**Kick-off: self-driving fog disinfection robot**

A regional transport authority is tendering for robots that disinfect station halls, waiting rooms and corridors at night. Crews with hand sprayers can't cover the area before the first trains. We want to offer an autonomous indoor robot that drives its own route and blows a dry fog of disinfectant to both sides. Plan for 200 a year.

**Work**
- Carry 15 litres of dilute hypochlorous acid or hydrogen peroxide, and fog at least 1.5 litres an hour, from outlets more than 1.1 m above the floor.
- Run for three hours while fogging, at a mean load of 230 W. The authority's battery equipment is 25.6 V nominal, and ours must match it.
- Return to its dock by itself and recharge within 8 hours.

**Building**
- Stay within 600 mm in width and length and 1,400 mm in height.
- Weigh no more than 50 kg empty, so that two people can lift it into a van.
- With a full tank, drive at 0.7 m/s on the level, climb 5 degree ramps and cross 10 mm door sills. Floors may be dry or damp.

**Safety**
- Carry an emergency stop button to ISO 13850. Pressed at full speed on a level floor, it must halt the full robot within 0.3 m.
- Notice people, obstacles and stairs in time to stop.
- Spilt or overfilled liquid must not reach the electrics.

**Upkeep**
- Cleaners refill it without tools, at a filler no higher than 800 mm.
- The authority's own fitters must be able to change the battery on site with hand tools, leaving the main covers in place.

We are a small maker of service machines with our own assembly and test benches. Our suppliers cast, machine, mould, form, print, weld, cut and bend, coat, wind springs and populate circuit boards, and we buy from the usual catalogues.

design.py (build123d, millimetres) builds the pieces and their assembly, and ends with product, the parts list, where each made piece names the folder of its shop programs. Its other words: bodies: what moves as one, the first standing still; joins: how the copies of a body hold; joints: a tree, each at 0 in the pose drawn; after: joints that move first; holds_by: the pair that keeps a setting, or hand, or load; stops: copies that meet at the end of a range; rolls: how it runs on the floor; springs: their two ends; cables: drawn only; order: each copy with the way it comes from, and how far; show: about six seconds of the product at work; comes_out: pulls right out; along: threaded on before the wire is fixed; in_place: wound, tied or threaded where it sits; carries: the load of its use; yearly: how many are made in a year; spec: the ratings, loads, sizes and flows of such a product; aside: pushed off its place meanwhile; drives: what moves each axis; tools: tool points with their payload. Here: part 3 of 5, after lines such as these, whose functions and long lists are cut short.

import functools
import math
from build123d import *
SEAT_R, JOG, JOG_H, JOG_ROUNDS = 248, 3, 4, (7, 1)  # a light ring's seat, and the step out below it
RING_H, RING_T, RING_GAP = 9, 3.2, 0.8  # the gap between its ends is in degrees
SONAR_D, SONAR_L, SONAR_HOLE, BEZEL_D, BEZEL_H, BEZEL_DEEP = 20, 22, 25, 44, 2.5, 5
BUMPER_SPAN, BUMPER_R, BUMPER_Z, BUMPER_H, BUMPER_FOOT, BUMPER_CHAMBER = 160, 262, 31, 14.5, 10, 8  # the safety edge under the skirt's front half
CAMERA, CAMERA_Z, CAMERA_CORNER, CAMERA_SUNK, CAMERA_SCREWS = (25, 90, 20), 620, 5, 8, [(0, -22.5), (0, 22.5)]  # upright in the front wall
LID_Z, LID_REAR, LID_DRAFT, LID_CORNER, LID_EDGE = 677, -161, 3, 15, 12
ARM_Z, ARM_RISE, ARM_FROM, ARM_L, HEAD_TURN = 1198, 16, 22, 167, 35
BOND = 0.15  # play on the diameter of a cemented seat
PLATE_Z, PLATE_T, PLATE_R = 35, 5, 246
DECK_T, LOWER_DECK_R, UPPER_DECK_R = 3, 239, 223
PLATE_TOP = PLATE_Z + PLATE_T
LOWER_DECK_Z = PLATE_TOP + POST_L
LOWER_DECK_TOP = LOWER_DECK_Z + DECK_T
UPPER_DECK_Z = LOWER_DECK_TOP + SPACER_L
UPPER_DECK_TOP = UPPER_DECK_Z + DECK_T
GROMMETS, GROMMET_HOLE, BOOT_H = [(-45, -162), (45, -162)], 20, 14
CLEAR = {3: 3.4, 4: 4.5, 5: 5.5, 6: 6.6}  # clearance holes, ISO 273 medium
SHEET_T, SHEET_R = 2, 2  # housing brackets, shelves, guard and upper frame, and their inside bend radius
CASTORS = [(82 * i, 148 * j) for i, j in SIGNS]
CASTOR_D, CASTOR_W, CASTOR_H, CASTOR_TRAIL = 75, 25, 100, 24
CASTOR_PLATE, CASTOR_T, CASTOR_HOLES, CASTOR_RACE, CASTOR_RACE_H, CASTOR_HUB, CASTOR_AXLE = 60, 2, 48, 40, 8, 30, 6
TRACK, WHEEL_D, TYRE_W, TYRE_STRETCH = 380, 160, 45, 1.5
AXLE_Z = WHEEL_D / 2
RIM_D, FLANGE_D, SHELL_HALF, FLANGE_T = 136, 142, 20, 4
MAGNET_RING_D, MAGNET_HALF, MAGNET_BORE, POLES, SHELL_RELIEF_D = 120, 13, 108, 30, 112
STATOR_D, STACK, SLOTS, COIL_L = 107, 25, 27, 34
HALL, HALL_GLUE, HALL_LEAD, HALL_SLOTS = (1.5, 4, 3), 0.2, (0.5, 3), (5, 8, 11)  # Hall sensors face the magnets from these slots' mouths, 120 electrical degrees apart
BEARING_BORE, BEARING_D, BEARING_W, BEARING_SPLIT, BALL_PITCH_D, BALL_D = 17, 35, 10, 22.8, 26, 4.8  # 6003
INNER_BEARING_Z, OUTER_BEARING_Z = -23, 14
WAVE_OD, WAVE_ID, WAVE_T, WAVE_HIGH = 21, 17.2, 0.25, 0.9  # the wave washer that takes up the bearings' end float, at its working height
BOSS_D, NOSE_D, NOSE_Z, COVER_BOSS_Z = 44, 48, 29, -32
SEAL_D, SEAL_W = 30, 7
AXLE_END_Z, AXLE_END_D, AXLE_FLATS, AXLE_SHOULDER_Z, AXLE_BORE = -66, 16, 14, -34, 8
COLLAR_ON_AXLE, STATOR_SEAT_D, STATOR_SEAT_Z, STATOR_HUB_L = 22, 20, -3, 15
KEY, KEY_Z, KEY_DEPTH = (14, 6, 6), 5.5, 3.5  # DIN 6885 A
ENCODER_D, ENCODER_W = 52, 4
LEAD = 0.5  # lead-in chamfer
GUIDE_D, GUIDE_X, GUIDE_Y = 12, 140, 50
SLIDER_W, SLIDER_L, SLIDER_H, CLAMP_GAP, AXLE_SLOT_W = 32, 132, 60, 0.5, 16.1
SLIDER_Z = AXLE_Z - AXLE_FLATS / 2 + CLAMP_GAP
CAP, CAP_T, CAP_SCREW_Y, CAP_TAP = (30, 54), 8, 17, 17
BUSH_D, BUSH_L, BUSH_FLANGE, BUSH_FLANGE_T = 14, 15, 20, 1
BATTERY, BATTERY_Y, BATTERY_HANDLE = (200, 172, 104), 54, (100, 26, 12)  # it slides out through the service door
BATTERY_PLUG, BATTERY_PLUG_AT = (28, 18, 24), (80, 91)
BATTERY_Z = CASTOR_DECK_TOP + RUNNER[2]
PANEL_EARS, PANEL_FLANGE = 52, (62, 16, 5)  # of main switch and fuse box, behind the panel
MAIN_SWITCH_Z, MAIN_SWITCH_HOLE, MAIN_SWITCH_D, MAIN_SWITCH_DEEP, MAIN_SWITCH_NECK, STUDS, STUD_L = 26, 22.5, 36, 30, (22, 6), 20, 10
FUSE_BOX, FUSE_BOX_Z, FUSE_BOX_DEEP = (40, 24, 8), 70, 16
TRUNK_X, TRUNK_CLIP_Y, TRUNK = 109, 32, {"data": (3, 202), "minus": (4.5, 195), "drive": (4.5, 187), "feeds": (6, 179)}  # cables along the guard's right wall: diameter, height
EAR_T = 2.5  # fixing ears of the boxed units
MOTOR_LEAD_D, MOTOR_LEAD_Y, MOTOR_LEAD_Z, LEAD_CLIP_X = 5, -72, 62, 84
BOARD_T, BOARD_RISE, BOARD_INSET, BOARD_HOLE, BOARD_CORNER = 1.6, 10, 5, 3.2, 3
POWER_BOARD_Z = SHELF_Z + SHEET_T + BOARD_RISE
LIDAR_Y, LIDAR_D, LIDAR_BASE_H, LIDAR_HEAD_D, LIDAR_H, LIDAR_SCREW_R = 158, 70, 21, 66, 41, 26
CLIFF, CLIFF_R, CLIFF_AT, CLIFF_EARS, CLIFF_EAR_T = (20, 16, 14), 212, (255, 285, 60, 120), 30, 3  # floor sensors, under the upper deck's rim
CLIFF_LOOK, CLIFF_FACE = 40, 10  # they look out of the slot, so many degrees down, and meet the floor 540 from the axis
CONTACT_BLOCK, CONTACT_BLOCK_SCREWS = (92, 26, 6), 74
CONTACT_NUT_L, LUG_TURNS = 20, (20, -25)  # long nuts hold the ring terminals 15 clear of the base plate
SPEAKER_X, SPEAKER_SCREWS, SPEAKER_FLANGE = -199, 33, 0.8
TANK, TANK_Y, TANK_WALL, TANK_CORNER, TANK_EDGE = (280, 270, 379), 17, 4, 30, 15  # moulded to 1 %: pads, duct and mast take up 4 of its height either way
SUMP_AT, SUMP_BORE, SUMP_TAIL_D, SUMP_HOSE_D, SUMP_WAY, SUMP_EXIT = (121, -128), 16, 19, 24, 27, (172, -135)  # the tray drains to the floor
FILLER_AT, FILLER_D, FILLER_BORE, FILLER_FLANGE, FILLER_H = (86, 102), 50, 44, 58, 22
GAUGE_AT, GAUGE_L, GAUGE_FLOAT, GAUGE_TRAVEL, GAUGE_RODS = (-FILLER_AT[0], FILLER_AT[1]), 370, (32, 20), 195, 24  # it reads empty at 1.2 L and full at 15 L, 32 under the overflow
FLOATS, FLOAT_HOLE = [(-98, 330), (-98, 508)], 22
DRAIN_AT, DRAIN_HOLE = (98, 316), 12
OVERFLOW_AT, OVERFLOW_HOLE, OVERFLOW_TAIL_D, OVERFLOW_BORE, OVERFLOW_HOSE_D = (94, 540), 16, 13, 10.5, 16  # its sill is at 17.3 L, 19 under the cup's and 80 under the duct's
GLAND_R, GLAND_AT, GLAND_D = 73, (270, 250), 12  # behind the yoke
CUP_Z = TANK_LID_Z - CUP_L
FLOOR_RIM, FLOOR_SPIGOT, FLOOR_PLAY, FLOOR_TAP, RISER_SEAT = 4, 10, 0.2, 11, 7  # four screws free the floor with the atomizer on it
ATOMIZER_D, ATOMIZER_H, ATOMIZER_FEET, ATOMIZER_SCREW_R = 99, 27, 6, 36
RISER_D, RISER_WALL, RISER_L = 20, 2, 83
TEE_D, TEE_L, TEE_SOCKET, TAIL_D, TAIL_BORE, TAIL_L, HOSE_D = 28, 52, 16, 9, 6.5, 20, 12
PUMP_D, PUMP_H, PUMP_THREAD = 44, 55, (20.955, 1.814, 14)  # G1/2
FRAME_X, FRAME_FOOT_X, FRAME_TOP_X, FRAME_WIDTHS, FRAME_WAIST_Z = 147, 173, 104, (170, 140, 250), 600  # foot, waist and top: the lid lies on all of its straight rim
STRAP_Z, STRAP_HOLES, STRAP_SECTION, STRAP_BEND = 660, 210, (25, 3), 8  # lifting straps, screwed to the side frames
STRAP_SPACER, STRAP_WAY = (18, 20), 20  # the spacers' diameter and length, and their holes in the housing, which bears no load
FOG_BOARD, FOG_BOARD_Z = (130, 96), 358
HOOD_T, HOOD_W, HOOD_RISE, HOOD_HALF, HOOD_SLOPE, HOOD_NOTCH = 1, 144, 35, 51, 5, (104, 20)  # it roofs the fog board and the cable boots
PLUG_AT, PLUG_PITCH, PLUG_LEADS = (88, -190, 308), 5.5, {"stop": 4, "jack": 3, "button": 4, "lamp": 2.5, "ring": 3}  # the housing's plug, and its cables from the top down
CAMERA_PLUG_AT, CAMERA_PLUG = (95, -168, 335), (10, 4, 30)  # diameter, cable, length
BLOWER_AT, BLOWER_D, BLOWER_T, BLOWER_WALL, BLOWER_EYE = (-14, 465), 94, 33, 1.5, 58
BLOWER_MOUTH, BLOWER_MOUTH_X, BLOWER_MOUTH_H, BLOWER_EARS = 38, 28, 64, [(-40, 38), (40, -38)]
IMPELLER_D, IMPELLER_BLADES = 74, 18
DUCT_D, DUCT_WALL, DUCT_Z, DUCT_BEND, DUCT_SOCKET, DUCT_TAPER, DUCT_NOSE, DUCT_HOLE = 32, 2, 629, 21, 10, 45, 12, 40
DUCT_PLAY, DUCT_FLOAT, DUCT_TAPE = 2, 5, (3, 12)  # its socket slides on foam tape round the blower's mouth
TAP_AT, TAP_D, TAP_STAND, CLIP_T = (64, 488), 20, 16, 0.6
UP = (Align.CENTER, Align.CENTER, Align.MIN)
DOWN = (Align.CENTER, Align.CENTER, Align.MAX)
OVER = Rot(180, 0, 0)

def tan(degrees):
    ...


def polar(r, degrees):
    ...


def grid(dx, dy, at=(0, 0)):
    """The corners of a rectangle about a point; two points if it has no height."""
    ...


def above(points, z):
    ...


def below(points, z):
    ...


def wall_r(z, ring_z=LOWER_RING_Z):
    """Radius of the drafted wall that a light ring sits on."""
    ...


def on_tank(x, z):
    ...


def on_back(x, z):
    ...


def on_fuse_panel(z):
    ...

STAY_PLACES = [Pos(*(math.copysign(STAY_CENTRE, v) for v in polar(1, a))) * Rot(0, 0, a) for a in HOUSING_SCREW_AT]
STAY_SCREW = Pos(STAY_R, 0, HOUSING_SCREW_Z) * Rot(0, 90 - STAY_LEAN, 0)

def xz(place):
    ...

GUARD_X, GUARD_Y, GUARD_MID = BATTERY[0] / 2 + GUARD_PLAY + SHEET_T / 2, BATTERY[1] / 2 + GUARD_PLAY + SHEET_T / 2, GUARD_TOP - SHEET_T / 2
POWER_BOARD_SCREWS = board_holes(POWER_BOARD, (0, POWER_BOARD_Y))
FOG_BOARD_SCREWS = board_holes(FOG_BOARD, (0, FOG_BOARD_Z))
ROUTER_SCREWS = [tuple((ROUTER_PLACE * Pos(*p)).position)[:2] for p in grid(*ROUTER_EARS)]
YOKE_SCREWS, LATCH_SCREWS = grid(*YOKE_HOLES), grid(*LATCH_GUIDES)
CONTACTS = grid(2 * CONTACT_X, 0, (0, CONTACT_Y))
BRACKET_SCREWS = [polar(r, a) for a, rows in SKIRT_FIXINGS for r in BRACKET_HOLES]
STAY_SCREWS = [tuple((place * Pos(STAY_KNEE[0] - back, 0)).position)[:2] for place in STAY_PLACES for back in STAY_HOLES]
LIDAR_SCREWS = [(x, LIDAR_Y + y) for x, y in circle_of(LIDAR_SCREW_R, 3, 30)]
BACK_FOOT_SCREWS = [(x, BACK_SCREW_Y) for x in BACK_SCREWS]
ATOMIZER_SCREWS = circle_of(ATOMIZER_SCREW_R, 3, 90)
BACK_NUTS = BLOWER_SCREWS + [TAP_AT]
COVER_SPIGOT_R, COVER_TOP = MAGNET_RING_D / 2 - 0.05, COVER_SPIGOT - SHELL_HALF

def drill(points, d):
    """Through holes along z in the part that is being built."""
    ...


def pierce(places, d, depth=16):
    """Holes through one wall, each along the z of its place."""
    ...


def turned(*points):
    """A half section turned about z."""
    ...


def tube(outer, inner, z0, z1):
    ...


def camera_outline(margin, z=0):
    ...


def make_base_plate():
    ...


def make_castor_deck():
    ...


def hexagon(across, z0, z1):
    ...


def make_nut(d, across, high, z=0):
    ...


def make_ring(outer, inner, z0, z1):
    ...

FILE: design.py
def make_snap_bush():
    r, end = GROMMET_HOLE / 2 - 0.05, -DECK_T - 6
    with BuildPart() as bush:
        add(turned((r - 0.8, 1.5), (r + 2, 1.5), (r + 2, 0), (r, 0), (r, -DECK_T - 0.1), (r + 0.45, -DECK_T - 0.2), (r - 0.5, end), (r - 1.3, end), (r - 1.3, 1)))
        with Locations((0, 0, end)), PolarLocations(r, 6):  # slits, so that the barbs spring
            Box(6, 1, -end - 0.5, align=UP, mode=Mode.SUBTRACT)
    return bush.part


def make_cable_boot():
    r = GROMMET_HOLE / 2 + 0.1
    with BuildPart() as boot:  # its sleeve stands above any liquid on the deck
        add(turned((r - 2, BOOT_H), (r - 0.5, BOOT_H), (r, 2), (r + 2, 2), (r + 2, 0), (r, 0), (r, -DECK_T), (r + 0.6, -DECK_T - 0.3), (r - 1, -DECK_T - 3), (r - 2, -DECK_T - 3)))
    return boot.part

def make_duct_collar():
    with BuildPart() as tape:
        with BuildSketch():
            RectangleRounded(BLOWER_MOUTH + 2 * DUCT_TAPE[0], BLOWER_T + 2 * DUCT_TAPE[0], DUCT_TAPE[0])
            Rectangle(BLOWER_MOUTH, BLOWER_T, mode=Mode.SUBTRACT)
        extrude(amount=-DUCT_TAPE[1])
    return tape.part


def make_wave_washer():
    wave = (WAVE_HIGH - WAVE_T) / 2
    rims = [Edge.make_spline([(*polar(d / 2, a), wave + wave * math.cos(math.radians(3 * a))) for a in range(0, 360, 10)], periodic=True) for d in (WAVE_ID, WAVE_OD)]
    with BuildPart() as washer:
        extrude(Face.make_surface_from_curves(*rims), amount=WAVE_T, dir=(0, 0, 1))
    return washer.part


def make_hood_standoff():
    with BuildPart() as standoff:
        add(hexagon(5.5, 0, HOOD_RISE))
        Cylinder(1.5, 6, align=DOWN)  # M3
        with Locations((0, 0, HOOD_RISE)):
            Cylinder(1.5, 7, align=DOWN, mode=Mode.SUBTRACT)
    return standoff.part


LUG, POWER_LUG = (8, 5.3, 0.75, 4.3, 7, 17), (12, 6.4, 1, 6.7, 13, 26.5)  # eye, hole, thickness; the sleeve's diameter, start and end


def make_ring_terminal(eye, hole, t, sleeve, start, end):
    with BuildPart() as terminal:
        with BuildSketch():
            Circle(eye / 2)
            Rectangle(start + 1, 0.65 * sleeve, align=(Align.MIN, Align.CENTER))
            Circle(hole / 2, mode=Mode.SUBTRACT)
        extrude(amount=t)
        with Locations(Pos(start, 0, sleeve / 2) * Rot(0, 90, 0)):
            Cylinder(sleeve / 2, end - start, align=UP)
    return terminal.part


def make_duct_seal():
    hole, bore = DUCT_HOLE / 2 + 0.1, DUCT_D / 2 - 0.6
    with BuildPart() as seal:
        add(turned((bore + 1, 2), (hole + 4, 2), (hole + 4, 0), (hole, 0), (hole, -TANK_WALL), (hole + 0.6, -TANK_WALL - 0.6), (hole - 1, -TANK_WALL - 4), (bore, -TANK_WALL - 4), (bore, 0)))
    return seal.part


def make_gland():
    with BuildPart() as gland:
        add(turned((3, -8), (6, -8), (6, 5.5), (8.3, 5.5), (8.3, 16), (6, 22), (3, 22)))
        add(make_nut(GLAND_D - 1, 15, 3.5))
    return gland.part


def make_bush():
    with BuildPart() as bush:
        end = BUSH_FLANGE_T - BUSH_L
        add(turned((GUIDE_D / 2 + 0.03, end), (BUSH_D / 2 - LEAD, end), (BUSH_D / 2 + 0.025, end + 0.8), (BUSH_D / 2 + 0.025, 0), (BUSH_FLANGE / 2, 0), (BUSH_FLANGE / 2, BUSH_FLANGE_T), (GUIDE_D / 2 + 0.03, BUSH_FLANGE_T)))
    return bush.part


def make_shaft_seal():
    r, h = BEARING_BORE / 2, (SEAL_D + 0.25 - BEARING_BORE) / 2  # the rubber case is oversize, ISO 6194
    case = [(0.93, 0), (1, 0.1), (1, 0.9), (0.93, 1), (0.76, 1), (0.72, 0.95), (0.72, 0.28)]
    lip = [(0.3, 0.28), (0.25, 0.42), (0.4, 0.66), (0.3, 0.95), (0.23, 0.95), (0, 0.72), (0.2, 0.28), (0.22, 0)]
    with BuildPart() as seal:
        add(turned(*[(r + a * h, b * SEAL_W) for a, b in case], *[(r + a * SEAL_W, b * SEAL_W) for a, b in lip]))
    return seal.part


# ---- Bought units: castor
CASTOR_WHEEL = Location((-CASTOR_TRAIL, 0, CASTOR_D / 2 - CASTOR_H), (90, 0, 0))


def make_castor_plate():
    floor = 2 * CASTOR_T + CASTOR_RACE_H
    with BuildPart() as plate:
        Box(CASTOR_PLATE, CASTOR_PLATE, CASTOR_T, align=DOWN)
        fillet(plate.edges().filter_by(Axis.Z), 5)
        add(drill(grid(CASTOR_HOLES, CASTOR_HOLES), 6.2), mode=Mode.SUBTRACT)
        add(turned((0, -CASTOR_T), (14.4, -CASTOR_T), (18.4, -5.6), (4, -5.6), (4, -floor - 0.2), (5.8, -floor - 0.2), (3.6, -floor - 2), (0, -floor - 2)))  # upper race and king pin
    return plate.part


def make_castor_fork():
    top = -CASTOR_T - CASTOR_RACE_H
    with BuildPart() as fork:
        with BuildSketch(Plane.YZ):  # a crown and two legs
            with Locations((0, top - CASTOR_H)):
                RectangleRounded(CASTOR_HUB + 2 * CASTOR_T, 2 * CASTOR_H, 5)
                RectangleRounded(CASTOR_HUB, 2 * CASTOR_H - 2 * CASTOR_T, 3, mode=Mode.SUBTRACT)
        extrude(amount=2 * CASTOR_D, both=True)
        with BuildSketch(Plane.XZ):
            with Locations(xz(CASTOR_WHEEL)):
                Circle(1.3 * CASTOR_AXLE)
            with Locations((0, top - CASTOR_RACE_H / 2)):
                Rectangle(CASTOR_RACE, CASTOR_RACE_H)
            make_hull()
        extrude(amount=CASTOR_D, both=True, mode=Mode.INTERSECT)
        with Locations((0, 0, top)):  # lower race
            Cone(CASTOR_RACE / 2, 18.4, CASTOR_RACE_H / 2, align=UP)
            Cylinder(4.1, 3 * CASTOR_RACE_H, mode=Mode.SUBTRACT)
        with Locations(CASTOR_WHEEL):
            Cylinder(CASTOR_AXLE / 2, CASTOR_HUB + 2 * CASTOR_T + 9.6)
        with Locations(CASTOR_WHEEL, CASTOR_WHEEL * OVER):  # bolt head and nut
            add(hexagon(9.6, CASTOR_HUB / 2 + CASTOR_T, CASTOR_HUB / 2 + CASTOR_T + 3.9))
    return fork.part


def make_castor_wheel():
    with BuildPart() as wheel:
        with Locations(CASTOR_WHEEL):
            Cylinder(CASTOR_D / 2, CASTOR_W)
        fillet(wheel.edges().filter_by(GeomType.CIRCLE), 3.2)
        with Locations(CASTOR_WHEEL * Pos(0, 0, CASTOR_W / 2), CASTOR_WHEEL * Pos(0, 0, -CASTOR_W / 2)):
            Cylinder(CASTOR_D / 3, 12, mode=Mode.SUBTRACT)
        with Locations(CASTOR_WHEEL):
            Cylinder(7.4, CASTOR_HUB - 0.4)
            Cylinder(CASTOR_AXLE / 2 + 0.1, 2 * CASTOR_HUB, mode=Mode.SUBTRACT)
    return wheel.part


# ---- Bought units: the hub motor's active parts and tyre
YOKE_D, CARRIER_D, STATOR_WEB = 75, 64, (2, 6)
HALL_R, HALL_ANGLES = (STATOR_D - HALL[0]) / 2 - HALL_GLUE, [(slot + 0.5) * 360 / SLOTS for slot in HALL_SLOTS]
HALL_PLACES = [Rot(0, 0, angle) * Pos(HALL_R, 0, -STACK / 2) for angle in HALL_ANGLES]


@functools.cache
def make_stator_core():
    with BuildPart() as core:
        with BuildSketch():
            Circle(STATOR_D / 2)
            Circle(STATOR_D / 2 - 2.5, mode=Mode.SUBTRACT)
            with PolarLocations(STATOR_D / 2, SLOTS, 180 / SLOTS):
                Rectangle(8, 2, mode=Mode.SUBTRACT)
            with PolarLocations((YOKE_D + STATOR_D) / 4 - 1, SLOTS):
                Rectangle((STATOR_D - YOKE_D) / 2, 4)  # teeth
            Circle(YOKE_D / 2)
            Circle(CARRIER_D / 2, mode=Mode.SUBTRACT)
        extrude(amount=STACK / 2, both=True)
        with Locations(*HALL_PLACES):  # notches for the Hall sensors
            Box(*(size + 2 * HALL_GLUE for size in HALL), align=UP, mode=Mode.SUBTRACT)
        add(tube(CARRIER_D + 1, STATOR_SEAT_D, *STATOR_WEB))
        add(tube(32, STATOR_SEAT_D - 0.045, STATOR_SEAT_Z, STATOR_SEAT_Z + STATOR_HUB_L))
        with Locations((-STATOR_SEAT_D / 2, 0, 0)):
            Box(5.6, KEY[1], 2 * STACK, mode=Mode.SUBTRACT)  # keyway
    return core.part


def make_stator_windings():
    inner, outer = YOKE_D / 2 + 0.5, STATOR_D / 2 - 3.2
    with BuildPart() as windings:
        with PolarLocations((inner + outer) / 2, SLOTS):
            Box(outer - inner, 8.2, COIL_L)
            Box(outer - inner, 4, STACK, mode=Mode.SUBTRACT)
        add(tube(YOKE_D + 3, YOKE_D - 3, -COIL_L / 2 + 1, -COIL_L / 2 + 3))  # the links from coil to coil
    return windings.part


MOTOR_TERMINAL = (17, 0, -6)


def make_motor_sensor_board():
    (t, width), pad_r, pad_z, over = HALL_LEAD, CARRIER_D / 2 - 3, STATOR_WEB[0] - 1, -COIL_L / 2
    with BuildPart() as board:
        add(tube(CARRIER_D - 1, 33, STATOR_WEB[0] - BOARD_T, STATOR_WEB[0]))
        with Locations((MOTOR_TERMINAL[0] + 4, 0, STATOR_WEB[0] - 1)):  # phase and sensor terminals
            Box(8, 16, 11, align=DOWN)
        with Locations((-(ENCODER_D + BOSS_D) / 4, 0, STATOR_WEB[0] - 1)):  # the encoder's reader, 1 from its ring
            Box(6, 10, STATOR_WEB[0] - 2 - COVER_TOP, align=DOWN)
        with BuildSketch(*[Plane.XZ.rotated((0, 0, angle)) for angle in HALL_ANGLES]):  # flat leads, laid over the coils' ends
            Polygon((pad_r, pad_z), (pad_r, over - t), (HALL_R, over - t), (HALL_R, -STACK / 2), (HALL_R - t, -STACK / 2), (HALL_R - t, over), (pad_r + t, over), (pad_r + t, pad_z), align=None)
        extrude(amount=width / 2, both=True)
        with Locations(*HALL_PLACES):  # Hall sensors
            Box(*HALL, align=UP)
    return board.part


def make_magnet_ring():
    with BuildPart() as ring:
        add(tube(MAGNET_RING_D - 0.08, MAGNET_BORE, -MAGNET_HALF, MAGNET_HALF))
        with PolarLocations(MAGNET_BORE / 2, POLES):
            Box(6, 1, 2 * MAGNET_HALF, mode=Mode.SUBTRACT)  # between the magnets
    return ring.part


def make_tyre():
    side = [(RIM_D / 2 - TYRE_STRETCH, SHELL_HALF), (FLANGE_D / 2 + 0.3, SHELL_HALF), (FLANGE_D / 2 + 0.3, TYRE_W / 2), (WHEEL_D / 2, TYRE_W / 2)]
    with BuildPart() as tyre:
        with BuildSketch(Plane.XZ) as half:
            Polygon(*[(r, -z) for r, z in side], *side[::-1], align=None)
            fillet(half.vertices().group_by(Axis.X)[-1], 6)
            with Locations((WHEEL_D / 2, -7), (WHEEL_D / 2, 7)):
                Rectangle(4, 2.5, mode=Mode.SUBTRACT)  # tread grooves
        revolve(axis=Axis.Z)
    return tyre.part


# ---- Bought units: electrics
def make_boxed_unit(size, ears, screw, fins=0):
    """A closed electronic unit on a flange with fixing holes."""
    with BuildPart() as unit:
        Box(*size, align=UP)
        fillet(unit.edges().filter_by(Axis.Z), 3)
        Box(ears[0] + 2.5 * screw, max(ears[1] + 2.5 * screw, 3 * screw), EAR_T, align=UP)
        add(drill(grid(*ears), CLEAR[screw]), mode=Mode.SUBTRACT)
        if fins:
            with Locations((0, 0, size[2])), GridLocations(6, 0, fins, 1):
                Box(3.5, size[1], 16, mode=Mode.SUBTRACT)
    return unit.part


def make_battery():
    wide, out, high = BATTERY_HANDLE
    with BuildPart() as battery:
        Box(*BATTERY, align=UP)
        fillet(battery.edges(), 4)
        with BuildSketch(Plane((0, BATTERY[1] / 2, BATTERY[2] / 2))):  # handle
            RectangleRounded(wide, 2 * out, 10)
            RectangleRounded(wide - 12, 2 * out - 12, 4, mode=Mode.SUBTRACT)
        extrude(amount=high)
    return battery.part


def make_block(size):
    """A potted unit or a moulded plug."""
    with BuildPart() as block:
        Box(*size, align=UP)
        fillet(block.edges().filter_by(Axis.Z), 1.5)
    return block.part


def panel_flange():
    """It lies behind the fuse panel, and has two M4 inserts."""
    with BuildPart(mode=Mode.PRIVATE) as flange:
        with BuildSketch(Plane.XY.offset(-SHEET_T)):
            SlotOverall(*PANEL_FLANGE[:2])
        extrude(amount=-PANEL_FLANGE[2])
        add(drill(grid(PANEL_EARS, 0), 4), mode=Mode.SUBTRACT)
    return flange.part


def make_main_switch_body():
    neck, top, back = MAIN_SWITCH_NECK[0] / 2, MAIN_SWITCH_NECK[1], 2 - MAIN_SWITCH_DEEP
    with BuildPart() as body:
        add(turned((0, back), (MAIN_SWITCH_D / 2, back), (MAIN_SWITCH_D / 2, -SHEET_T), (neck, -SHEET_T), (neck, top - LEAD), (neck - LEAD, top), (4.05, top), (4.05, 0.2), (6.05, 0.2), (6.05, -SHEET_T), (0, -SHEET_T)))
        add(panel_flange())
        with Locations(*above(grid(STUDS, 0), -MAIN_SWITCH_DEEP)):  # M6 studs on their seats
            Cylinder(6, 2, align=UP)
            Cylinder(3, STUD_L, align=DOWN)
            with Locations(*grid(6.2, 0, (0, -9))):  # ribs keep each lug from turning as its nut is tightened
                Box(1.6, 4, 4)
    return body.part


def make_main_switch_knob():
    with BuildPart() as knob:  # upright, it is on
        with Locations((0, 0, MAIN_SWITCH_NECK[1] + 0.1)):
            Cylinder(4, MAIN_SWITCH_NECK[1] + SHEET_T, align=DOWN)
            Cylinder(MAIN_SWITCH_NECK[0] / 2, 4, align=UP)
            Box(8, 20, 16, align=UP)
        with Locations((0, 0, 0.1)):  # a collar keeps it in the body
            Cylinder(6, SHEET_T, align=DOWN)
    return knob.part


def make_fuse_box():
    wide, high, out = FUSE_BOX
    with BuildPart() as box:
        with Locations((0, 0, out)):
            Box(wide, high, out + FUSE_BOX_DEEP, align=DOWN)
            with GridLocations(9, 0, 4, 1):  # the heads of four blade fuses, ISO 8820-3
                Box(5, 19, 12, align=UP)
        add(panel_flange())
    return box.part


def make_depth_camera():
    with BuildPart() as camera:
        extrude(camera_outline(0), amount=CAMERA[2])
        with Locations(*[(0, y, CAMERA[2]) for y in (-33, -18, 3, 32)]):  # two imagers, projector and colour lens
            Cylinder(4, 1, mode=Mode.SUBTRACT)
        with Locations(*CAMERA_SCREWS):
            Cylinder(1.5, 5, align=UP, mode=Mode.SUBTRACT)  # M3
    return camera.part


def make_tapped_unit(size, apart):
    """A potted sensor with two M3 threads in its seat."""
    with BuildPart() as unit:
        Box(*size, align=UP)
        fillet(unit.edges().filter_by(Axis.Z), 3)
        with Locations(*grid(apart, 0)):
            Cylinder(1.5, 7, align=UP, mode=Mode.SUBTRACT)
    return unit.part


def make_floor_sensor():
    wide, deep, high = CLIFF
    window = Pos(0, deep / 2 - CLIFF_FACE / 2 * tan(CLIFF_LOOK), CLIFF_FACE / 2 - high) * Rot(-90 - CLIFF_LOOK, 0, 0)
    with BuildPart() as sensor:
        Box(*CLIFF, align=DOWN)
        Box(CLIFF_EARS + 8, 9, CLIFF_EAR_T, align=DOWN)
        with Locations(window):
            Box(wide, 2 * CLIFF_FACE, CLIFF_FACE, align=UP, mode=Mode.SUBTRACT)
        with Locations(*[window * Pos(x, 0) for x in (-4.5, 4.5)]):
            Cylinder(3, 2, mode=Mode.SUBTRACT)  # laser and receiver
        add(drill(grid(CLIFF_EARS, 0), CLEAR[3]), mode=Mode.SUBTRACT)
    return sensor.part


def make_safety_edge():
    top, seat, under = BUMPER_Z + BUMPER_H, PLATE_R + 0.05, PLATE_Z - 0.05
    with BuildPart() as edge:  # it is bonded to the base plate's rim and underside
        with BuildSketch(Plane.XZ) as section:
            Polygon((PLATE_R - BUMPER_FOOT, BUMPER_Z), (BUMPER_R, BUMPER_Z), (BUMPER_R, top), (seat, top), (seat, under), (PLATE_R - BUMPER_FOOT, under), align=None)
            fillet(section.vertices().group_by(Axis.X)[-1], 6)
        revolve(axis=Axis.Z, revolution_arc=BUMPER_SPAN)
        with BuildSketch(Plane.XZ.rotated((0, 0, 1))):  # the contact chamber, plugged at both ends
            with Locations(((PLATE_R + BUMPER_R) / 2 + 1, BUMPER_Z + BUMPER_H / 2)):
                Circle(BUMPER_CHAMBER / 2)
        revolve(axis=Axis.Z, revolution_arc=BUMPER_SPAN - 2, mode=Mode.SUBTRACT)
    return edge.part


def make_lidar_base():
    with BuildPart() as base:
        Cylinder(LIDAR_D / 2, LIDAR_BASE_H, align=UP)
        with Locations((0, 0, LIDAR_BASE_H)):
            Cylinder(12, 8, align=UP)  # the head's bearing
        with Locations(*[(x, y - LIDAR_Y) for x, y in LIDAR_SCREWS]):
            Cylinder(1.5, 7, align=UP, mode=Mode.SUBTRACT)  # M3
    return base.part


def make_lidar_head():
    with BuildPart() as head:
        add(turned((12.05, LIDAR_BASE_H + 0.3), (LIDAR_HEAD_D / 2, LIDAR_BASE_H + 0.3), (LIDAR_HEAD_D / 2, LIDAR_H - 3), (LIDAR_HEAD_D / 2 - 3, LIDAR_H), (0, LIDAR_H), (0, LIDAR_BASE_H + 8.1), (12.05, LIDAR_BASE_H + 8.1)))
        with Locations(*[Pos(x, LIDAR_HEAD_D / 2, LIDAR_H - 10) * Rot(90, 0, 0) for x in (-9, 9)]):
            Cylinder(5, 12, mode=Mode.SUBTRACT)  # laser and receiver
    return head.part


def make_sonar():
    r = SONAR_D / 2
    with BuildPart() as sonar:  # its soft sleeve has a lip in front of the bezel and a bead behind it
        add(turned((0, 1 - SONAR_L), (r - 1, 1 - SONAR_L), (r - 0.5, -BEZEL_DEEP - 3), (r + 0.7, -BEZEL_DEEP - 0.8), (r + 0.25, -BEZEL_DEEP), (r + 0.25, 1), (r + 1, 1.5), (r + 0.5, 2), (0, 2)))
    return sonar.part


def plug_way(name):
    """Where a cable lies in the housing's plug."""
    return (list(PLUG_LEADS).index(name) - (len(PLUG_LEADS) - 1) / 2) * PLUG_PITCH, 0


def make_inline_plug():
    """A latched plug and its socket, joined, on cables that run along z."""
    with BuildPart() as plug:
        Box((len(PLUG_LEADS) + 1) * PLUG_PITCH, 10, 26)
        Box(6, 14, 12)
        for name, d in PLUG_LEADS.items():
            add(drill([plug_way(name)], d), mode=Mode.SUBTRACT)
    return plug.part


def make_lead_plug(d, cable, long):
    """A round plug and its socket, joined, on a cable that runs along z."""
    return make_ring(d, cable, -long / 2, long / 2)


def make_trunk_clip():
    heights, out = [z for d, z in TRUNK.values()], TRUNK_X - GUARD_X - SHEET_T / 2
    with BuildPart() as clip:
        with BuildSketch(Plane.XZ):
            with Locations((0, (max(heights) + min(heights)) / 2)):
                RectangleRounded(2 * out, max(heights) - min(heights) + 2 * out, 1)
            for d, z in TRUNK.values():
                with Locations((0, z)):
                    Circle(d / 2, mode=Mode.SUBTRACT)
                    Rectangle(out, 0.7 * d, align=(Align.MIN, Align.CENTER), mode=Mode.SUBTRACT)
        extrude(amount=6, both=True)
    return clip.part


def make_lead_clip():
    high = MOTOR_LEAD_Z - PLATE_TOP
    with BuildPart() as clip:
        Box(16, 16, 2, align=UP)
        Box(5, 4, high, align=UP)
        with Locations(Pos(0, 0, high) * Rot(0, 90, 0)):
            Cylinder(MOTOR_LEAD_D / 2 + 1.5, 5)
            Cylinder(MOTOR_LEAD_D / 2, 5, mode=Mode.SUBTRACT)
    return clip.part


def make_light_ring():
    with BuildPart() as ring:
        with BuildSketch(Plane.XZ) as section:
            Polygon((SEAT_R + 0.05, 0), (SEAT_R + RING_T, 0), (SEAT_R + RING_T, RING_H), (wall_r(RING_H, 0) + 0.05, RING_H), align=None)
            fillet(section.vertices().group_by(Axis.X)[-1], 1.5)
        revolve(axis=Axis.Z, revolution_arc=360 - RING_GAP)
    return ring.part


def make_jack():
    with BuildPart() as jack:
        add(turned((0, -13), (3.25, -13), (3.25, -8), (4, -8), (4, 0), (5, 0), (5, 2), (2.8, 2), (2.8, -7), (0, -7)))
    return jack.part


def make_lamp():
    with BuildPart() as lamp:
        Cylinder(2.5, 8.6, align=UP)
        fillet(lamp.edges().sort_by(Axis.Z)[-1], 2.4)
        Cylinder(6, 1, align=UP)  # it is glued behind the wall by this flange
        Box(3, 0.5, 4, align=DOWN)
    return lamp.part


# ---- Bought units: air and liquid
def make_blower_case():
    with BuildPart() as case:
        for inset, mode in ((0, Mode.ADD), (BLOWER_WALL, Mode.SUBTRACT)):
            with BuildSketch(Plane.XY.offset(inset)):
                Circle(BLOWER_D / 2 - inset)
                with Locations((BLOWER_MOUTH_X, 0)):
                    Rectangle(BLOWER_MOUTH - 2 * inset, BLOWER_MOUTH_H, align=(Align.CENTER, Align.MIN))
            extrude(amount=BLOWER_T - 2 * inset, mode=mode)
        with Locations((0, 0, BLOWER_T)):
            Cylinder(BLOWER_EYE / 2, 2 * BLOWER_WALL, mode=Mode.SUBTRACT)
        with Locations((0, 0, BLOWER_T)), GridLocations(8, 0, 7, 1):  # finger guard
            Box(1.5, BLOWER_EYE + 4, BLOWER_WALL, align=DOWN)
        Cylinder(14, 16, align=UP)  # stator and bearing tube
        with BuildSketch():
            for x, y in BLOWER_EARS:
                SlotCenterPoint((x * 0.93, y * 0.93), (x, y), 10)
        extrude(amount=BLOWER_WALL)
        add(drill(BLOWER_EARS, CLEAR[4]), mode=Mode.SUBTRACT)
    return case.part


def make_blower_wheel():
    with BuildPart() as wheel:
        add(turned((14.05, 3), (IMPELLER_D / 2, 3), (IMPELLER_D / 2, 4.5), (16, 4.5), (16, 18), (0, 18), (0, 16.1), (14.05, 16.1)))
        with Locations((0, 0, 4)), PolarLocations(IMPELLER_D / 2 - 6, IMPELLER_BLADES):
            Box(10, 1, BLOWER_T - 8, rotation=(0, 0, 30), align=UP)
    return wheel.part


def make_atomizer():
    top = ATOMIZER_FEET + ATOMIZER_H
    with BuildPart() as atomizer:
        with Locations((0, 0, ATOMIZER_FEET)):
            Cylinder(ATOMIZER_D / 2, ATOMIZER_H, align=UP)
        fillet(atomizer.edges().filter_by(GeomType.CIRCLE), 3)
        with Locations((0, 0, top)), PolarLocations(28, 6):  # six ceramic discs under their retaining rings
            Cylinder(12.5, 1.5, align=UP)
            Cylinder(10, 4, mode=Mode.SUBTRACT)
        with Locations(*ATOMIZER_SCREWS):
            Cylinder(5, ATOMIZER_FEET, align=UP)
            Cylinder(2, 9, align=UP, mode=Mode.SUBTRACT)  # M4
    return atomizer.part


def make_pump():
    spout, length = PUMP_THREAD[0] / 2, PUMP_THREAD[2]
    with BuildPart() as pump:
        add(turned((6, -PUMP_H), (PUMP_D / 2 - 3, -PUMP_H), (PUMP_D / 2, 3 - PUMP_H), (PUMP_D / 2, -2), (PUMP_D / 2 - 2, 0), (spout, 0), (spout, length - 1), (spout - 1, length), (6, length)))
    return pump.part


def hose_tail(place, d=TAIL_D):
    """A barbed tail along the z of its place."""
    r = d / 2
    with BuildPart(mode=Mode.PRIVATE) as tail:
        with Locations(place):
            add(turned((0, -3), (r, -3), (r, TAIL_L - 6), (r + 0.5, TAIL_L - 6), (r - 0.5, TAIL_L), (0, TAIL_L)))
    return tail.part


TEE_TAIL = Pos(0, TEE_D / 2, TEE_L / 2) * Rot(-90, 0, 0)
ELBOW_TAILS = Pos(0, 8, TAP_STAND) * Rot(-90, 0, 0), Pos(0, 0, -TANK_WALL) * OVER
OVERFLOW_TAIL = Pos(0, -10, TAP_STAND) * Rot(90, 0, 0)
SUMP_TAIL = Pos(0, 0, -5) * OVER
TAP_TAILS = [Pos(0, 18 * s, TAP_STAND) * Rot(-90 * s, 0, 0) for s in (-1, 1)]


def make_riser_tee():
    socket, spout, bore, shoulder = (RISER_D + BOND) / 2, PUMP_THREAD[0] / 2, RISER_D / 2 - RISER_WALL, TEE_L - TEE_SOCKET
    with BuildPart() as tee:
        add(turned((spout, 0), (TEE_D / 2, 0), (TEE_D / 2, TEE_L), (socket, TEE_L), (socket, shoulder), (bore, shoulder), (bore, TEE_SOCKET), (spout, TEE_SOCKET)))
        add(hose_tail(TEE_TAIL))
        add(pierce([TEE_TAIL * Pos(0, 0, TAIL_L / 2 - 4)], TAIL_BORE, TAIL_L + 10), mode=Mode.SUBTRACT)
    return tee.part


FLOAT_STEM = 14


def make_float_seal():
    r = FLOAT_HOLE / 2 + 0.6
    with BuildPart() as seal:  # the switch's nut has swollen it behind the wall
        add(turned((FLOAT_STEM / 2, 3), (14, 3), (14, 0), (r, 0), (r, -TANK_WALL), (r + 0.8, -TANK_WALL - 1), (r - 2, -12), (FLOAT_STEM / 2, -12)))
    return seal.part


def make_float_switch():
    r = FLOAT_STEM / 2 + 0.3
    with BuildPart() as switch:
        add(turned((0, -14), (10, -14), (10, -12), (r, -12), (r, 13), (0, 13)))
        add(hexagon(22, 3, 9))
        with Locations((0, 0, -12)):
            Box(6, 6, 14, align=DOWN)
        with Locations((0, 0, -24)):
            Cylinder(8.5, 38, align=DOWN)  # float
    return switch.part


def make_drain_elbow():
    with BuildPart() as elbow:
        add(turned((0, -TANK_WALL), (DRAIN_HOLE / 2 - 0.05, -TANK_WALL), (DRAIN_HOLE / 2 - 0.05, 0), (12, 0), (12, 3), (7, 3), (7, 23), (0, 23)))
        for place in ELBOW_TAILS:
            add(hose_tail(place))
        add(pierce([ELBOW_TAILS[0] * Pos(0, 0, TAIL_L / 2 - 4)], TAIL_BORE - 0.2, TAIL_L + 8), mode=Mode.SUBTRACT)
        with Locations((0, 0, TAP_STAND + 3.5)):
            Cylinder(TAIL_BORE / 2, 3 * TAIL_L, align=DOWN, mode=Mode.SUBTRACT)
    return elbow.part


def make_overflow_elbow():
    r = OVERFLOW_HOLE / 2 - 0.05
    with BuildPart() as elbow:
        add(turned((0, -TANK_WALL), (r, -TANK_WALL), (r, 0), (14, 0), (14, 3), (9, 3), (9, 25), (0, 25)))
        add(hose_tail(OVERFLOW_TAIL, OVERFLOW_TAIL_D))
        add(pierce([OVERFLOW_TAIL * Pos(0, 0, TAIL_L / 2 - 5)], OVERFLOW_BORE - 0.2, TAIL_L + 10), mode=Mode.SUBTRACT)
        with Locations((0, 0, TAP_STAND + 6)):
            Cylinder(OVERFLOW_BORE / 2, 2 * TAIL_L, align=DOWN, mode=Mode.SUBTRACT)
    return elbow.part


def make_tray_outlet():
    with BuildPart() as outlet:  # it is cemented under the tray, which so drains dry
        Cylinder(SUMP_WAY / 2 - 0.5, 2, align=DOWN)
        add(hose_tail(SUMP_TAIL, SUMP_TAIL_D))
        add(drill([(0, 0)], SUMP_BORE), mode=Mode.SUBTRACT)
    return outlet.part


TAP_STEM = Pos(0, 11, TAP_STAND)


def make_drain_tap():
    with BuildPart() as tap:
        with Locations(Pos(0, 0, TAP_STAND) * Rot(90, 0, 0)):
            Cylinder(TAP_D / 2, 36)
        for place in TAP_TAILS:
            add(hose_tail(place))
        with Locations(TAP_STEM):
            Cylinder(5, 13, align=UP)
            Cylinder(3.05, 13, align=UP, mode=Mode.SUBTRACT)
            Sphere(6.05, mode=Mode.SUBTRACT)
    return tap.part


def make_tap_lever():
    with BuildPart() as lever:  # across the hose it is shut
        Sphere(6)
        Cylinder(3, 14, align=UP)
        with Locations((0, 0, 13.1)):
            Box(22, 7, 5, align=UP)
    return lever.part


def make_tap_clip():
    with BuildPart() as clip:
        with BuildSketch(Plane.XZ):
            for inset, mode in ((0, Mode.ADD), (CLIP_T, Mode.SUBTRACT)):
                with Locations((0, TAP_STAND)):
                    Circle(TAP_D / 2 - 0.2 + CLIP_T - inset, mode=mode)
                with Locations((0, inset)):
                    Rectangle(11 - 2 * inset, TAP_STAND, align=(Align.CENTER, Align.MIN), mode=mode)
            with Locations((0, TAP_STAND + TAP_D / 4)):
                Rectangle(2 * TAP_D, TAP_D, align=(Align.CENTER, Align.MIN), mode=Mode.SUBTRACT)
        extrude(amount=6, both=True)
        add(drill([(0, 0)], CLEAR[4]), mode=Mode.SUBTRACT)
    return clip.part


def make_filler_neck():
    with BuildPart() as neck:
        bore = FILLER_BORE / 2 - 2
        add(turned((bore, -TANK_WALL), (FILLER_BORE / 2 - 0.05, -TANK_WALL), (FILLER_BORE / 2 - 0.05, 0), (FILLER_FLANGE / 2, 0), (FILLER_FLANGE / 2, 3), (FILLER_D / 2, 3), (FILLER_D / 2, FILLER_H), (bore, FILLER_H)))
    return neck.part


def make_filler_cap():
    with BuildPart() as cap:
        add(turned((FILLER_D / 2, 7), (FILLER_D / 2 + 3, 7), (FILLER_D / 2 + 3, FILLER_H + 3), (0, FILLER_H + 3), (0, FILLER_H), (FILLER_D / 2, FILLER_H)))
        with PolarLocations(FILLER_D / 2 + 4, 18):
            Cylinder(2, 4 * FILLER_H, mode=Mode.SUBTRACT)
    return cap.part


def make_level_gauge():
    top = FILLER_H + 8
    with BuildPart() as gauge:  # a float on a twisted rod turns the hand in the cap
        add(make_filler_cap())
        with Locations((0, 0, FILLER_H + 3)):
            Cylinder(FILLER_D / 2 - 3, top - FILLER_H - 3, align=UP)
        with Locations((0, 0, top)):
            with PolarLocations(FILLER_D / 2 - 8, 5, 0, 180, endpoint=True):
                Box(6, 1, 0.6, mode=Mode.SUBTRACT)
            Box(2, FILLER_D / 2 - 12, 0.5, align=(Align.CENTER, Align.MIN, Align.MIN))
        with Locations((0, 0, FILLER_H)), GridLocations(GAUGE_RODS / 2, 0, 3, 1):  # the twisted rod between two guide rods
            Cylinder(1.5, GAUGE_L + FILLER_H, align=DOWN)
        with Locations((0, 0, 3 - GAUGE_L)):
            Cylinder(GAUGE_FLOAT[0] / 2, GAUGE_FLOAT[1], align=UP)  # the float, at empty
            Box(GAUGE_RODS + 6, 6, 3, align=DOWN)
            with Locations((0, 0, GAUGE_FLOAT[1] + GAUGE_TRAVEL)):  # its stop at full
                Box(GAUGE_RODS + 6, 6, 3, align=UP)
    return gauge.part


# ---- Catalogue units, as their data sheets give them
KEY_B = 6  # width
KEY_H = 6  # height
KEY_L = 14  # length over the round ends
KEY_CHAMFER = 0.3  # chamfer of the long edges


def make_key_key():
    with BuildPart() as key:
        with BuildSketch():
            SlotOverall(KEY_L, KEY_B)
        extrude(amount=KEY_H)
        chamfer(key.faces().sort_by(Axis.Z)[0].edges() + key.faces().sort_by(Axis.Z)[-1].edges(), KEY_CHAMFER)
    return key.part


LOWER_POST_M = 6  # thread, major diameter
LOWER_POST_L = 60  # length
LOWER_POST_AF = 10  # width across flats
LOWER_POST_DEPTH = 14  # thread depth from each end; half of L where it runs right through


def make_lower_post_standoff():
    up = (Align.CENTER, Align.CENTER, Align.MIN)
    with BuildPart() as standoff:
        Cylinder(0.59 * LOWER_POST_AF, LOWER_POST_L, align=up)
        chamfer(standoff.edges().filter_by(GeomType.CIRCLE), 0.08 * LOWER_POST_AF)  # turned ends, which cut the hexagon's corners
        with BuildSketch():
            RegularPolygon(LOWER_POST_AF / 2, 6, major_radius=False, rotation=30)
        extrude(amount=LOWER_POST_L, mode=Mode.INTERSECT)
        with Locations((0, 0, 0), (0, 0, LOWER_POST_L - LOWER_POST_DEPTH)):
            Cylinder(LOWER_POST_M / 2, LOWER_POST_DEPTH, align=up, mode=Mode.SUBTRACT)  # threads, at their major diameter
    return standoff.part


UPPER_POST_M = 6  # both threads, major diameter
UPPER_POST_PITCH = 1  # thread pitch
UPPER_POST_L = 60  # length of the hexagon, the height that it gives
UPPER_POST_STUD = 10  # stud length
UPPER_POST_AF = 10  # width across flats
UPPER_POST_DEPTH = 12  # female thread depth


def make_upper_post_standoff():
    up, down = (Align.CENTER, Align.CENTER, Align.MIN), (Align.CENTER, Align.CENTER, Align.MAX)
    with BuildPart() as standoff:
        Cylinder(0.59 * UPPER_POST_AF, UPPER_POST_L, align=up)
        chamfer(standoff.edges().filter_by(GeomType.CIRCLE), 0.08 * UPPER_POST_AF)  # turned ends, which cut the hexagon's corners
        with BuildSketch():
            RegularPolygon(UPPER_POST_AF / 2, 6, major_radius=False, rotation=30)
        extrude(amount=UPPER_POST_L, mode=Mode.INTERSECT)
        with Locations((0, 0, UPPER_POST_L)):
            Cylinder(UPPER_POST_M / 2, UPPER_POST_DEPTH, align=down, mode=Mode.SUBTRACT)  # female thread, at its major diameter
        Cylinder(UPPER_POST_M / 2 - 0.65 * UPPER_POST_PITCH, 1.5 * UPPER_POST_PITCH, align=down)  # undercut
        with Locations((0, 0, -1.5 * UPPER_POST_PITCH)):
            Cylinder(UPPER_POST_M / 2, UPPER_POST_STUD - 1.5 * UPPER_POST_PITCH, align=down)  # stud
        chamfer(standoff.edges().group_by(Axis.Z)[0], 0.6 * UPPER_POST_PITCH)
    return standoff.part


LOUDSPEAKER_W = 40  # frame's width, both ways
LOUDSPEAKER_DEEP = 18  # depth behind the flange
LOUDSPEAKER_CUT = 37  # cut-out
LOUDSPEAKER_PITCH = 33  # between the screw holes, both ways
LOUDSPEAKER_HOLE = 3.2  # screw hole
LOUDSPEAKER_TRAY = 8  # basket depth
LOUDSPEAKER_MAG = 30  # magnet diameter
LOUDSPEAKER_MAG_T = 6  # magnet thickness
LOUDSPEAKER_MAG_ID = 14  # magnet's hole
LOUDSPEAKER_PLATE = 2  # thickness of each steel plate at the magnet


def make_loudspeaker_frame():
    a, b = LOUDSPEAKER_CUT / 2 - 1.5, min(LOUDSPEAKER_MAG / 2 + 3, LOUDSPEAKER_CUT / 2 - 2)
    with BuildPart() as frame:
        with BuildSketch(Plane.XZ):  # 0.8 mm sheet, pressed to a bowl
            with BuildLine():
                Polyline((0, -LOUDSPEAKER_TRAY), (b, -LOUDSPEAKER_TRAY), (a + 0.9, 0), (a + 0.9, 0.8), (a, 0.8), (b - 0.9, -LOUDSPEAKER_TRAY + 0.8), (0, -LOUDSPEAKER_TRAY + 0.8), close=True)
            make_face()
        revolve(axis=Axis.Z)
        with PolarLocations((a + b) / 2, 4):
            with Locations((0, 0, -LOUDSPEAKER_TRAY * 0.48)):
                Box(12, LOUDSPEAKER_CUT * 0.42, LOUDSPEAKER_TRAY * 0.5, mode=Mode.SUBTRACT)  # windows behind the cone
        with BuildSketch():
            with BuildSketch(mode=Mode.PRIVATE) as rounds:
                Circle(LOUDSPEAKER_W / 2)
                with GridLocations(LOUDSPEAKER_PITCH, LOUDSPEAKER_PITCH, 2, 2):
                    Circle(LOUDSPEAKER_HOLE)
            make_hull(rounds.sketch.edges())
            Circle(a, mode=Mode.SUBTRACT)
            with GridLocations(LOUDSPEAKER_PITCH, LOUDSPEAKER_PITCH, 2, 2):
                Circle(LOUDSPEAKER_HOLE / 2, mode=Mode.SUBTRACT)
        extrude(amount=0.8)
        with Locations((0, 0, -LOUDSPEAKER_TRAY), (0, 0, -LOUDSPEAKER_TRAY - LOUDSPEAKER_PLATE - LOUDSPEAKER_MAG_T)):
            Cylinder(LOUDSPEAKER_MAG / 2 - 1, LOUDSPEAKER_PLATE, align=(Align.CENTER, Align.CENTER, Align.MAX))
        with Locations((0, 0, -LOUDSPEAKER_TRAY)):
            Cylinder(LOUDSPEAKER_MAG_ID / 2 - 2, LOUDSPEAKER_DEEP - LOUDSPEAKER_TRAY, align=(Align.CENTER, Align.CENTER, Align.MAX))  # the pole
    return frame.part


def make_loudspeaker_magnet():
    with BuildPart() as magnet:
        with Locations((0, 0, -LOUDSPEAKER_TRAY - LOUDSPEAKER_PLATE)):
            Cylinder(LOUDSPEAKER_MAG / 2, LOUDSPEAKER_MAG_T, align=(Align.CENTER, Align.CENTER, Align.MAX))
            Cylinder(LOUDSPEAKER_MAG_ID / 2, LOUDSPEAKER_MAG_T, align=(Align.CENTER, Align.CENTER, Align.MAX), mode=Mode.SUBTRACT)
        chamfer(magnet.edges().filter_by(GeomType.CIRCLE), 0.5)
    return magnet.part


def make_loudspeaker_cone():
    a, c, low, roll = LOUDSPEAKER_CUT / 2 - 1.5, LOUDSPEAKER_MAG_ID / 2 - 1.4, -LOUDSPEAKER_TRAY + 2.5, 0.08 * LOUDSPEAKER_W
    with BuildPart() as cone:
        with BuildSketch(Plane.XZ):  # edge, half-round roll, cone and dust cap: one curve drawn twice, 0.4 mm apart
            with BuildLine():
                for z in (0.8, 1.2):
                    Line((a + 1.5, z), (a - 0.5, z))
                    ThreePointArc((a - 0.5, z), (a - 0.5 - roll / 2, z + 0.35 * roll), (a - 0.5 - roll, z))
                    Line((a - 0.5 - roll, z), (c, low + z))
                    ThreePointArc((c, low + z), (c / 2, low + z + 0.26 * c), (0, low + z + 0.35 * c))
                Line((a + 1.5, 0.8), (a + 1.5, 1.2))
                Line((0, low + 0.35 * c + 0.8), (0, low + 0.35 * c + 1.2))
            make_face()
        revolve(axis=Axis.Z)
        with BuildSketch(Plane.XY.offset(0.8)):  # the card ring that holds the edge down
            Circle(LOUDSPEAKER_W / 2 - 0.5)
            Circle(a + 0.5, mode=Mode.SUBTRACT)
            with GridLocations(LOUDSPEAKER_PITCH, LOUDSPEAKER_PITCH, 2, 2):
                Circle(LOUDSPEAKER_HOLE, mode=Mode.SUBTRACT)
        extrude(amount=1.2)
    return cone.part


def make_loudspeaker_terminals():
    inner = LOUDSPEAKER_MAG / 2 - 0.9
    long = min(LOUDSPEAKER_CUT / 2 - 0.8, LOUDSPEAKER_MAG / 2 + 8) - inner  # so that the tags pass the cut-out
    with BuildPart() as terminals:
        with Locations((0, -inner, -LOUDSPEAKER_TRAY)):
            Box(10, 2.8, 1, align=(Align.CENTER, Align.MAX, Align.MAX))  # fibre board under the bowl's floor
        with Locations((-3, -inner, -LOUDSPEAKER_TRAY - 1), (3, -inner, -LOUDSPEAKER_TRAY - 1)):
            Box(2.4, long, 0.5, align=(Align.CENTER, Align.MAX, Align.MAX))
    return terminals.part


ESTOP_D = 16  # threaded body in the hole
ESTOP_COLLAR = 20  # collar diameter
ESTOP_COLLAR_H = 5  # collar height
ESTOP_HEAD = 30  # mushroom head diameter
ESTOP_HEAD_H = 14  # head height
ESTOP_RISE = 27  # head's top above the panel
ESTOP_TRAVEL = 4  # travel to the latch
ESTOP_PANEL = 2  # panel thickness that it is drawn for
ESTOP_MAX_PANEL = 3.5  # thickest panel
ESTOP_NUT = 20  # fixing ring diameter
ESTOP_NUT_H = 4  # fixing ring height

ESTOP_DEEP = 28  # depth behind the panel's front, without solder tabs
ESTOP_BLOCK_W = 8.8  # width of one contact block
ESTOP_BLOCK_L = 17.8  # length of the contact blocks
ESTOP_BLOCKS = 2  # contact blocks side by side
ESTOP_TERM_W = 2.8  # solder tab's width
ESTOP_TERM_T = 0.5  # solder tab's thickness
ESTOP_TERM_L = 6  # solder tab's length


def make_estop_body():
    with BuildPart() as body:
        Cylinder(ESTOP_COLLAR / 2, ESTOP_COLLAR_H, align=(Align.CENTER, Align.CENTER, Align.MIN))
        fillet(body.edges().group_by(Axis.Z)[-1], 1.2)
        Cylinder(ESTOP_D / 2, ESTOP_MAX_PANEL + ESTOP_NUT_H + 2, rotation=(180, 0, 0), align=(Align.CENTER, Align.CENTER, Align.MIN))
        with Locations((0, ESTOP_D / 2, 0)):
            Box(1.5, 2, ESTOP_PANEL, align=DOWN)  # lug for the panel's notch
        with Locations((0, 0, ESTOP_COLLAR_H)):
            Cylinder(0.41 * ESTOP_D + 0.15, 2 * ESTOP_TRAVEL + 2, mode=Mode.SUBTRACT)  # the head's stem slides here
    return body.part


def make_estop_head():
    with BuildPart() as head:
        with Locations((0, 0, ESTOP_RISE - ESTOP_HEAD_H / 2)):
            Cylinder(ESTOP_HEAD / 2, ESTOP_HEAD_H)
        fillet(head.edges().group_by(Axis.Z)[-1], 0.5 * ESTOP_HEAD_H)
        fillet(head.edges().group_by(Axis.Z)[0], 1.5)
        with Locations((0, 0, ESTOP_COLLAR_H - 0.8)):
            Cylinder(0.41 * ESTOP_D, ESTOP_RISE - ESTOP_COLLAR_H - 2, align=(Align.CENTER, Align.CENTER, Align.MIN))
        with BuildSketch(Plane.XY.offset(ESTOP_RISE)):  # arrows that show the way to turn
            for a in (0, 120, 240):
                SlotArc(CenterArc((0, 0), 0.19 * ESTOP_HEAD, a, 60), 0.035 * ESTOP_HEAD)
                with Locations(Location((0.19 * ESTOP_HEAD * math.cos(math.radians(a)), 0.19 * ESTOP_HEAD * math.sin(math.radians(a)), 0), (0, 0, a + 30))):
                    RegularPolygon(0.07 * ESTOP_HEAD, 3)
        extrude(amount=-0.7, mode=Mode.SUBTRACT)
    return head.part


def make_estop_nut():
    with BuildPart() as nut:
        with Locations((0, 0, -ESTOP_PANEL - ESTOP_NUT_H / 2)):
            Cylinder(ESTOP_NUT / 2, ESTOP_NUT_H)
            with PolarLocations(ESTOP_NUT / 2, 12):
                Cylinder(0.05 * ESTOP_NUT, ESTOP_NUT_H, mode=Mode.SUBTRACT)
            Cylinder(ESTOP_D / 2, ESTOP_NUT_H, mode=Mode.SUBTRACT)
    return nut.part


def make_estop_contacts():
    top = -ESTOP_MAX_PANEL - ESTOP_NUT_H - 2
    with BuildPart() as contacts:
        with Locations((0, 0, top - 3)):
            Box(ESTOP_COLLAR, ESTOP_COLLAR, 6)  # coupling on the body's end
        fillet(contacts.edges().filter_by(Axis.Z), 2)
        with Locations((0, 0, (top - 6 - ESTOP_DEEP) / 2)):
            with GridLocations(ESTOP_BLOCK_W, 0, ESTOP_BLOCKS, 1):
                Box(ESTOP_BLOCK_W - 0.3, ESTOP_BLOCK_L, ESTOP_DEEP + top - 6)
        with Locations((0, 0, -ESTOP_DEEP - ESTOP_TERM_L / 2)):
            with GridLocations(ESTOP_BLOCK_W, ESTOP_BLOCK_L - 1.6 * ESTOP_TERM_W, ESTOP_BLOCKS, 2):
                Box(ESTOP_TERM_W, ESTOP_TERM_T, ESTOP_TERM_L)
    return contacts.part


PUSH_BARREL = 22  # barrel thread, major diameter
PUSH_HEAD = 25  # head diameter
PUSH_HEAD_H = 2.2  # head height
PUSH_BUTTON = 17  # button diameter
PUSH_RAISE = 0.3  # how far the button stands above the head
PUSH_TRAVEL = 3  # button travel
PUSH_THREAD_L = 16  # threaded length behind the panel's front
PUSH_DEPTH = 30  # depth behind the panel's front, without the tabs
PUSH_TABS = [[-5.5, 0], [0, 0], [5.5, 0], [0, -5.5], [0, 5.5]]  # tabs' places, x and y
PUSH_TAB_L = 7  # tab length
PUSH_NUT = 25  # nut across flats
PUSH_PANEL = 2  # panel thickness for which the nut is drawn
PUSH_RING = [19.4]  # diameter of the light ring, on lit sizes


def make_push_body():
    with BuildPart() as body:
        with Locations((0, 0, PUSH_HEAD_H / 2)):
            Cylinder(PUSH_HEAD / 2, PUSH_HEAD_H)
        chamfer(body.edges().sort_by(Axis.Z)[-1], 0.8)
        with Locations((0, 0, -PUSH_THREAD_L / 2)):
            Cylinder(PUSH_BARREL / 2, PUSH_THREAD_L)
        with Locations((0, 0, -PUSH_DEPTH / 2)):
            Cylinder(PUSH_BARREL / 2 - 1, PUSH_DEPTH)  # plastic switch block
        with Locations(*[(x, y, -PUSH_DEPTH - PUSH_TAB_L / 2) for x, y in PUSH_TABS]):
            Box(0.5, 2.2 if PUSH_BARREL < 14 else 2.8, PUSH_TAB_L)
        with Locations(*[Location((x, y, -PUSH_DEPTH - PUSH_TAB_L + 2), (0, 90, 0)) for x, y in PUSH_TABS]):
            Cylinder(0.6, 1, mode=Mode.SUBTRACT)
        for ring in PUSH_RING:  # light ring round the button
            with Locations((0, 0, PUSH_HEAD_H)):
                Cylinder(ring / 2, 0.5, mode=Mode.SUBTRACT)
        with Locations((0, 0, PUSH_HEAD_H - 2.6 - PUSH_TRAVEL)):
            Cylinder(PUSH_BUTTON / 2 + 0.1, 9, align=(Align.CENTER, Align.CENTER, Align.MIN), mode=Mode.SUBTRACT)
    return body.part


def make_push_button():
    with BuildPart() as button:
        with Locations((0, 0, PUSH_HEAD_H - 2.5)):
            Cylinder(PUSH_BUTTON / 2, 2.5 + PUSH_RAISE, align=(Align.CENTER, Align.CENTER, Align.MIN))
        fillet(button.edges().sort_by(Axis.Z)[-1], 0.25)
    return button.part


def make_push_nut():
    with BuildPart() as nut:
        with BuildSketch(Plane.XY.offset(-PUSH_PANEL)):
            RegularPolygon(PUSH_NUT / 2, 6, major_radius=False)
            Circle(PUSH_BARREL / 2 + 0.04, mode=Mode.SUBTRACT)
        extrude(amount=-3)
    return nut.part


# ---- Places of the sub-assemblies
SIDES = {"right": Rot(0, 0, 0), "left": Rot(0, 0, 180)}
MOTORS = [side * Pos(TRACK / 2, 0, AXLE_Z) * Rot(0, 90, 0) for side in SIDES.values()]
CLINCHED = {  # self-clinching nuts M4, by the sheet that they sit in
    "Lower deck-1": above(BRACKET_SCREWS, LOWER_DECK_TOP) + below(ROUTER_SCREWS, LOWER_DECK_Z),
    **{f"Side frame-{k + 1}": below(YOKE_SCREWS[2 * k:2 * k + 2], LID_Z - SHEET_T) for k in range(2)},
    **{f"Housing bracket-{k + 1}": above(STAY_SCREWS[2 * k:2 * k + 2], UPPER_DECK_TOP + SHEET_T) for k in range(4)},
    "Rear panel-1": above(BACK_FOOT_SCREWS, UPPER_DECK_TOP + SHEET_T) + [on_back(*p) * Pos(0, 0, -SHEET_T) * OVER for p in BACK_NUTS],
}
SHEET_NUTS = [(sheet, place) for sheet, places in CLINCHED.items() for place in places]
HOUSING_SCREWS = [place * STAY_SCREW for place in STAY_PLACES]
PLUG_PLACE = Pos(*PLUG_AT) * Rot(0, 90, 0)
SUMP_PLACE = Pos(*SUMP_AT, UPPER_DECK_TOP)
MAIN_SWITCH_PLACE, FUSE_BOX_PLACE = on_fuse_panel(MAIN_SWITCH_Z), on_fuse_panel(FUSE_BOX_Z)
STUD_PLACES = [MAIN_SWITCH_PLACE * place * Rot(0, 0, 90) for place in below(grid(STUDS, 0), -MAIN_SWITCH_DEEP)]
BATTERY_PLUG_PLACE = Pos(BATTERY_PLUG_AT[0], BATTERY_Y + (BATTERY[1] + BATTERY_PLUG[1]) / 2, BATTERY_Z + BATTERY_PLUG_AT[1] - BATTERY_PLUG[2] / 2)
CAMERA_PLUG_PLACE = Pos(*CAMERA_PLUG_AT) * Rot(0, 90, 0)
LUG_PLACES = [Pos(x, y, PLATE_Z + CONTACT_NUT_L) * Rot(0, 0, a) for (x, y), a in zip(CONTACTS, LUG_TURNS)]
CLAMP_SEAT = Pos(0, 0, 5)
HOSE_CLAMPS = [tail * CLAMP_SEAT for tail in (on_tank(*DRAIN_AT) * ELBOW_TAILS[0], *(on_back(*TAP_AT) * tail for tail in TAP_TAILS))]
SLIDERS = [side * Pos(GUIDE_X, 0, SLIDER_Z) for side in SIDES.values()]
STRAP_PLACES = [side * Pos(FRAME_X + SHEET_T + STRAP_SPACER[1], 0, STRAP_Z) * Rot(0, 90, 0) for side in SIDES.values()]
STRAP_SEATS = [place * Pos(0, s * STRAP_HOLES / 2, 0) for place in STRAP_PLACES for s in (-1, 1)]  # the spacers' outer ends
CASTOR_PLACES = [Pos(x, y, CASTOR_H) * Rot(0, 0, 90) for x, y in CASTORS]
SPEAKER_PLACE = Pos(SPEAKER_X, 0, UPPER_DECK_Z) * Rot(0, 180, 0)  # it sounds into the lidar's slot
HEAD_PLACE = Rot(0, 0, HEAD_TURN - 45)
FOG_BOARD_PLACE = on_back(0, FOG_BOARD_Z) * Pos(0, 0, BOARD_RISE)
HOOD_PLACE = FOG_BOARD_PLACE * Pos(0, 0, BOARD_T + HOOD_RISE)
BLOWER_PLACE = on_back(*BLOWER_AT)
ATOMIZER_Z = CUP_Z + FLOOR_SPIGOT
CAP_Z = AXLE_Z - AXLE_FLATS / 2 - CAP_T
CONTACT_Z = PLATE_Z - CONTACT_BLOCK[2]


def put(piece, places):
    return [place * piece for place in places]


if __name__ == "__main__":
    bearing_places = [motor * Pos(0, 0, z) for motor in MOTORS for z in (OUTER_BEARING_Z, INNER_BEARING_Z)]
    bush_places = [slider * place for slider in SLIDERS for y in (-GUIDE_Y, GUIDE_Y) for place in (Pos(0, y, SLIDER_H), Pos(0, y, 0) * OVER)]
    board_places = above(POWER_BOARD_SCREWS, POWER_BOARD_Z - BOARD_RISE) + [on_back(*p) for p in FOG_BOARD_SCREWS]
    assembly = Compound(children=[
        Pos(0, 0, PLATE_Z) * make_base_plate(),  # Base plate-1
        Pos(0, 0, CASTOR_H) * make_castor_deck(),  # Castor deck-1
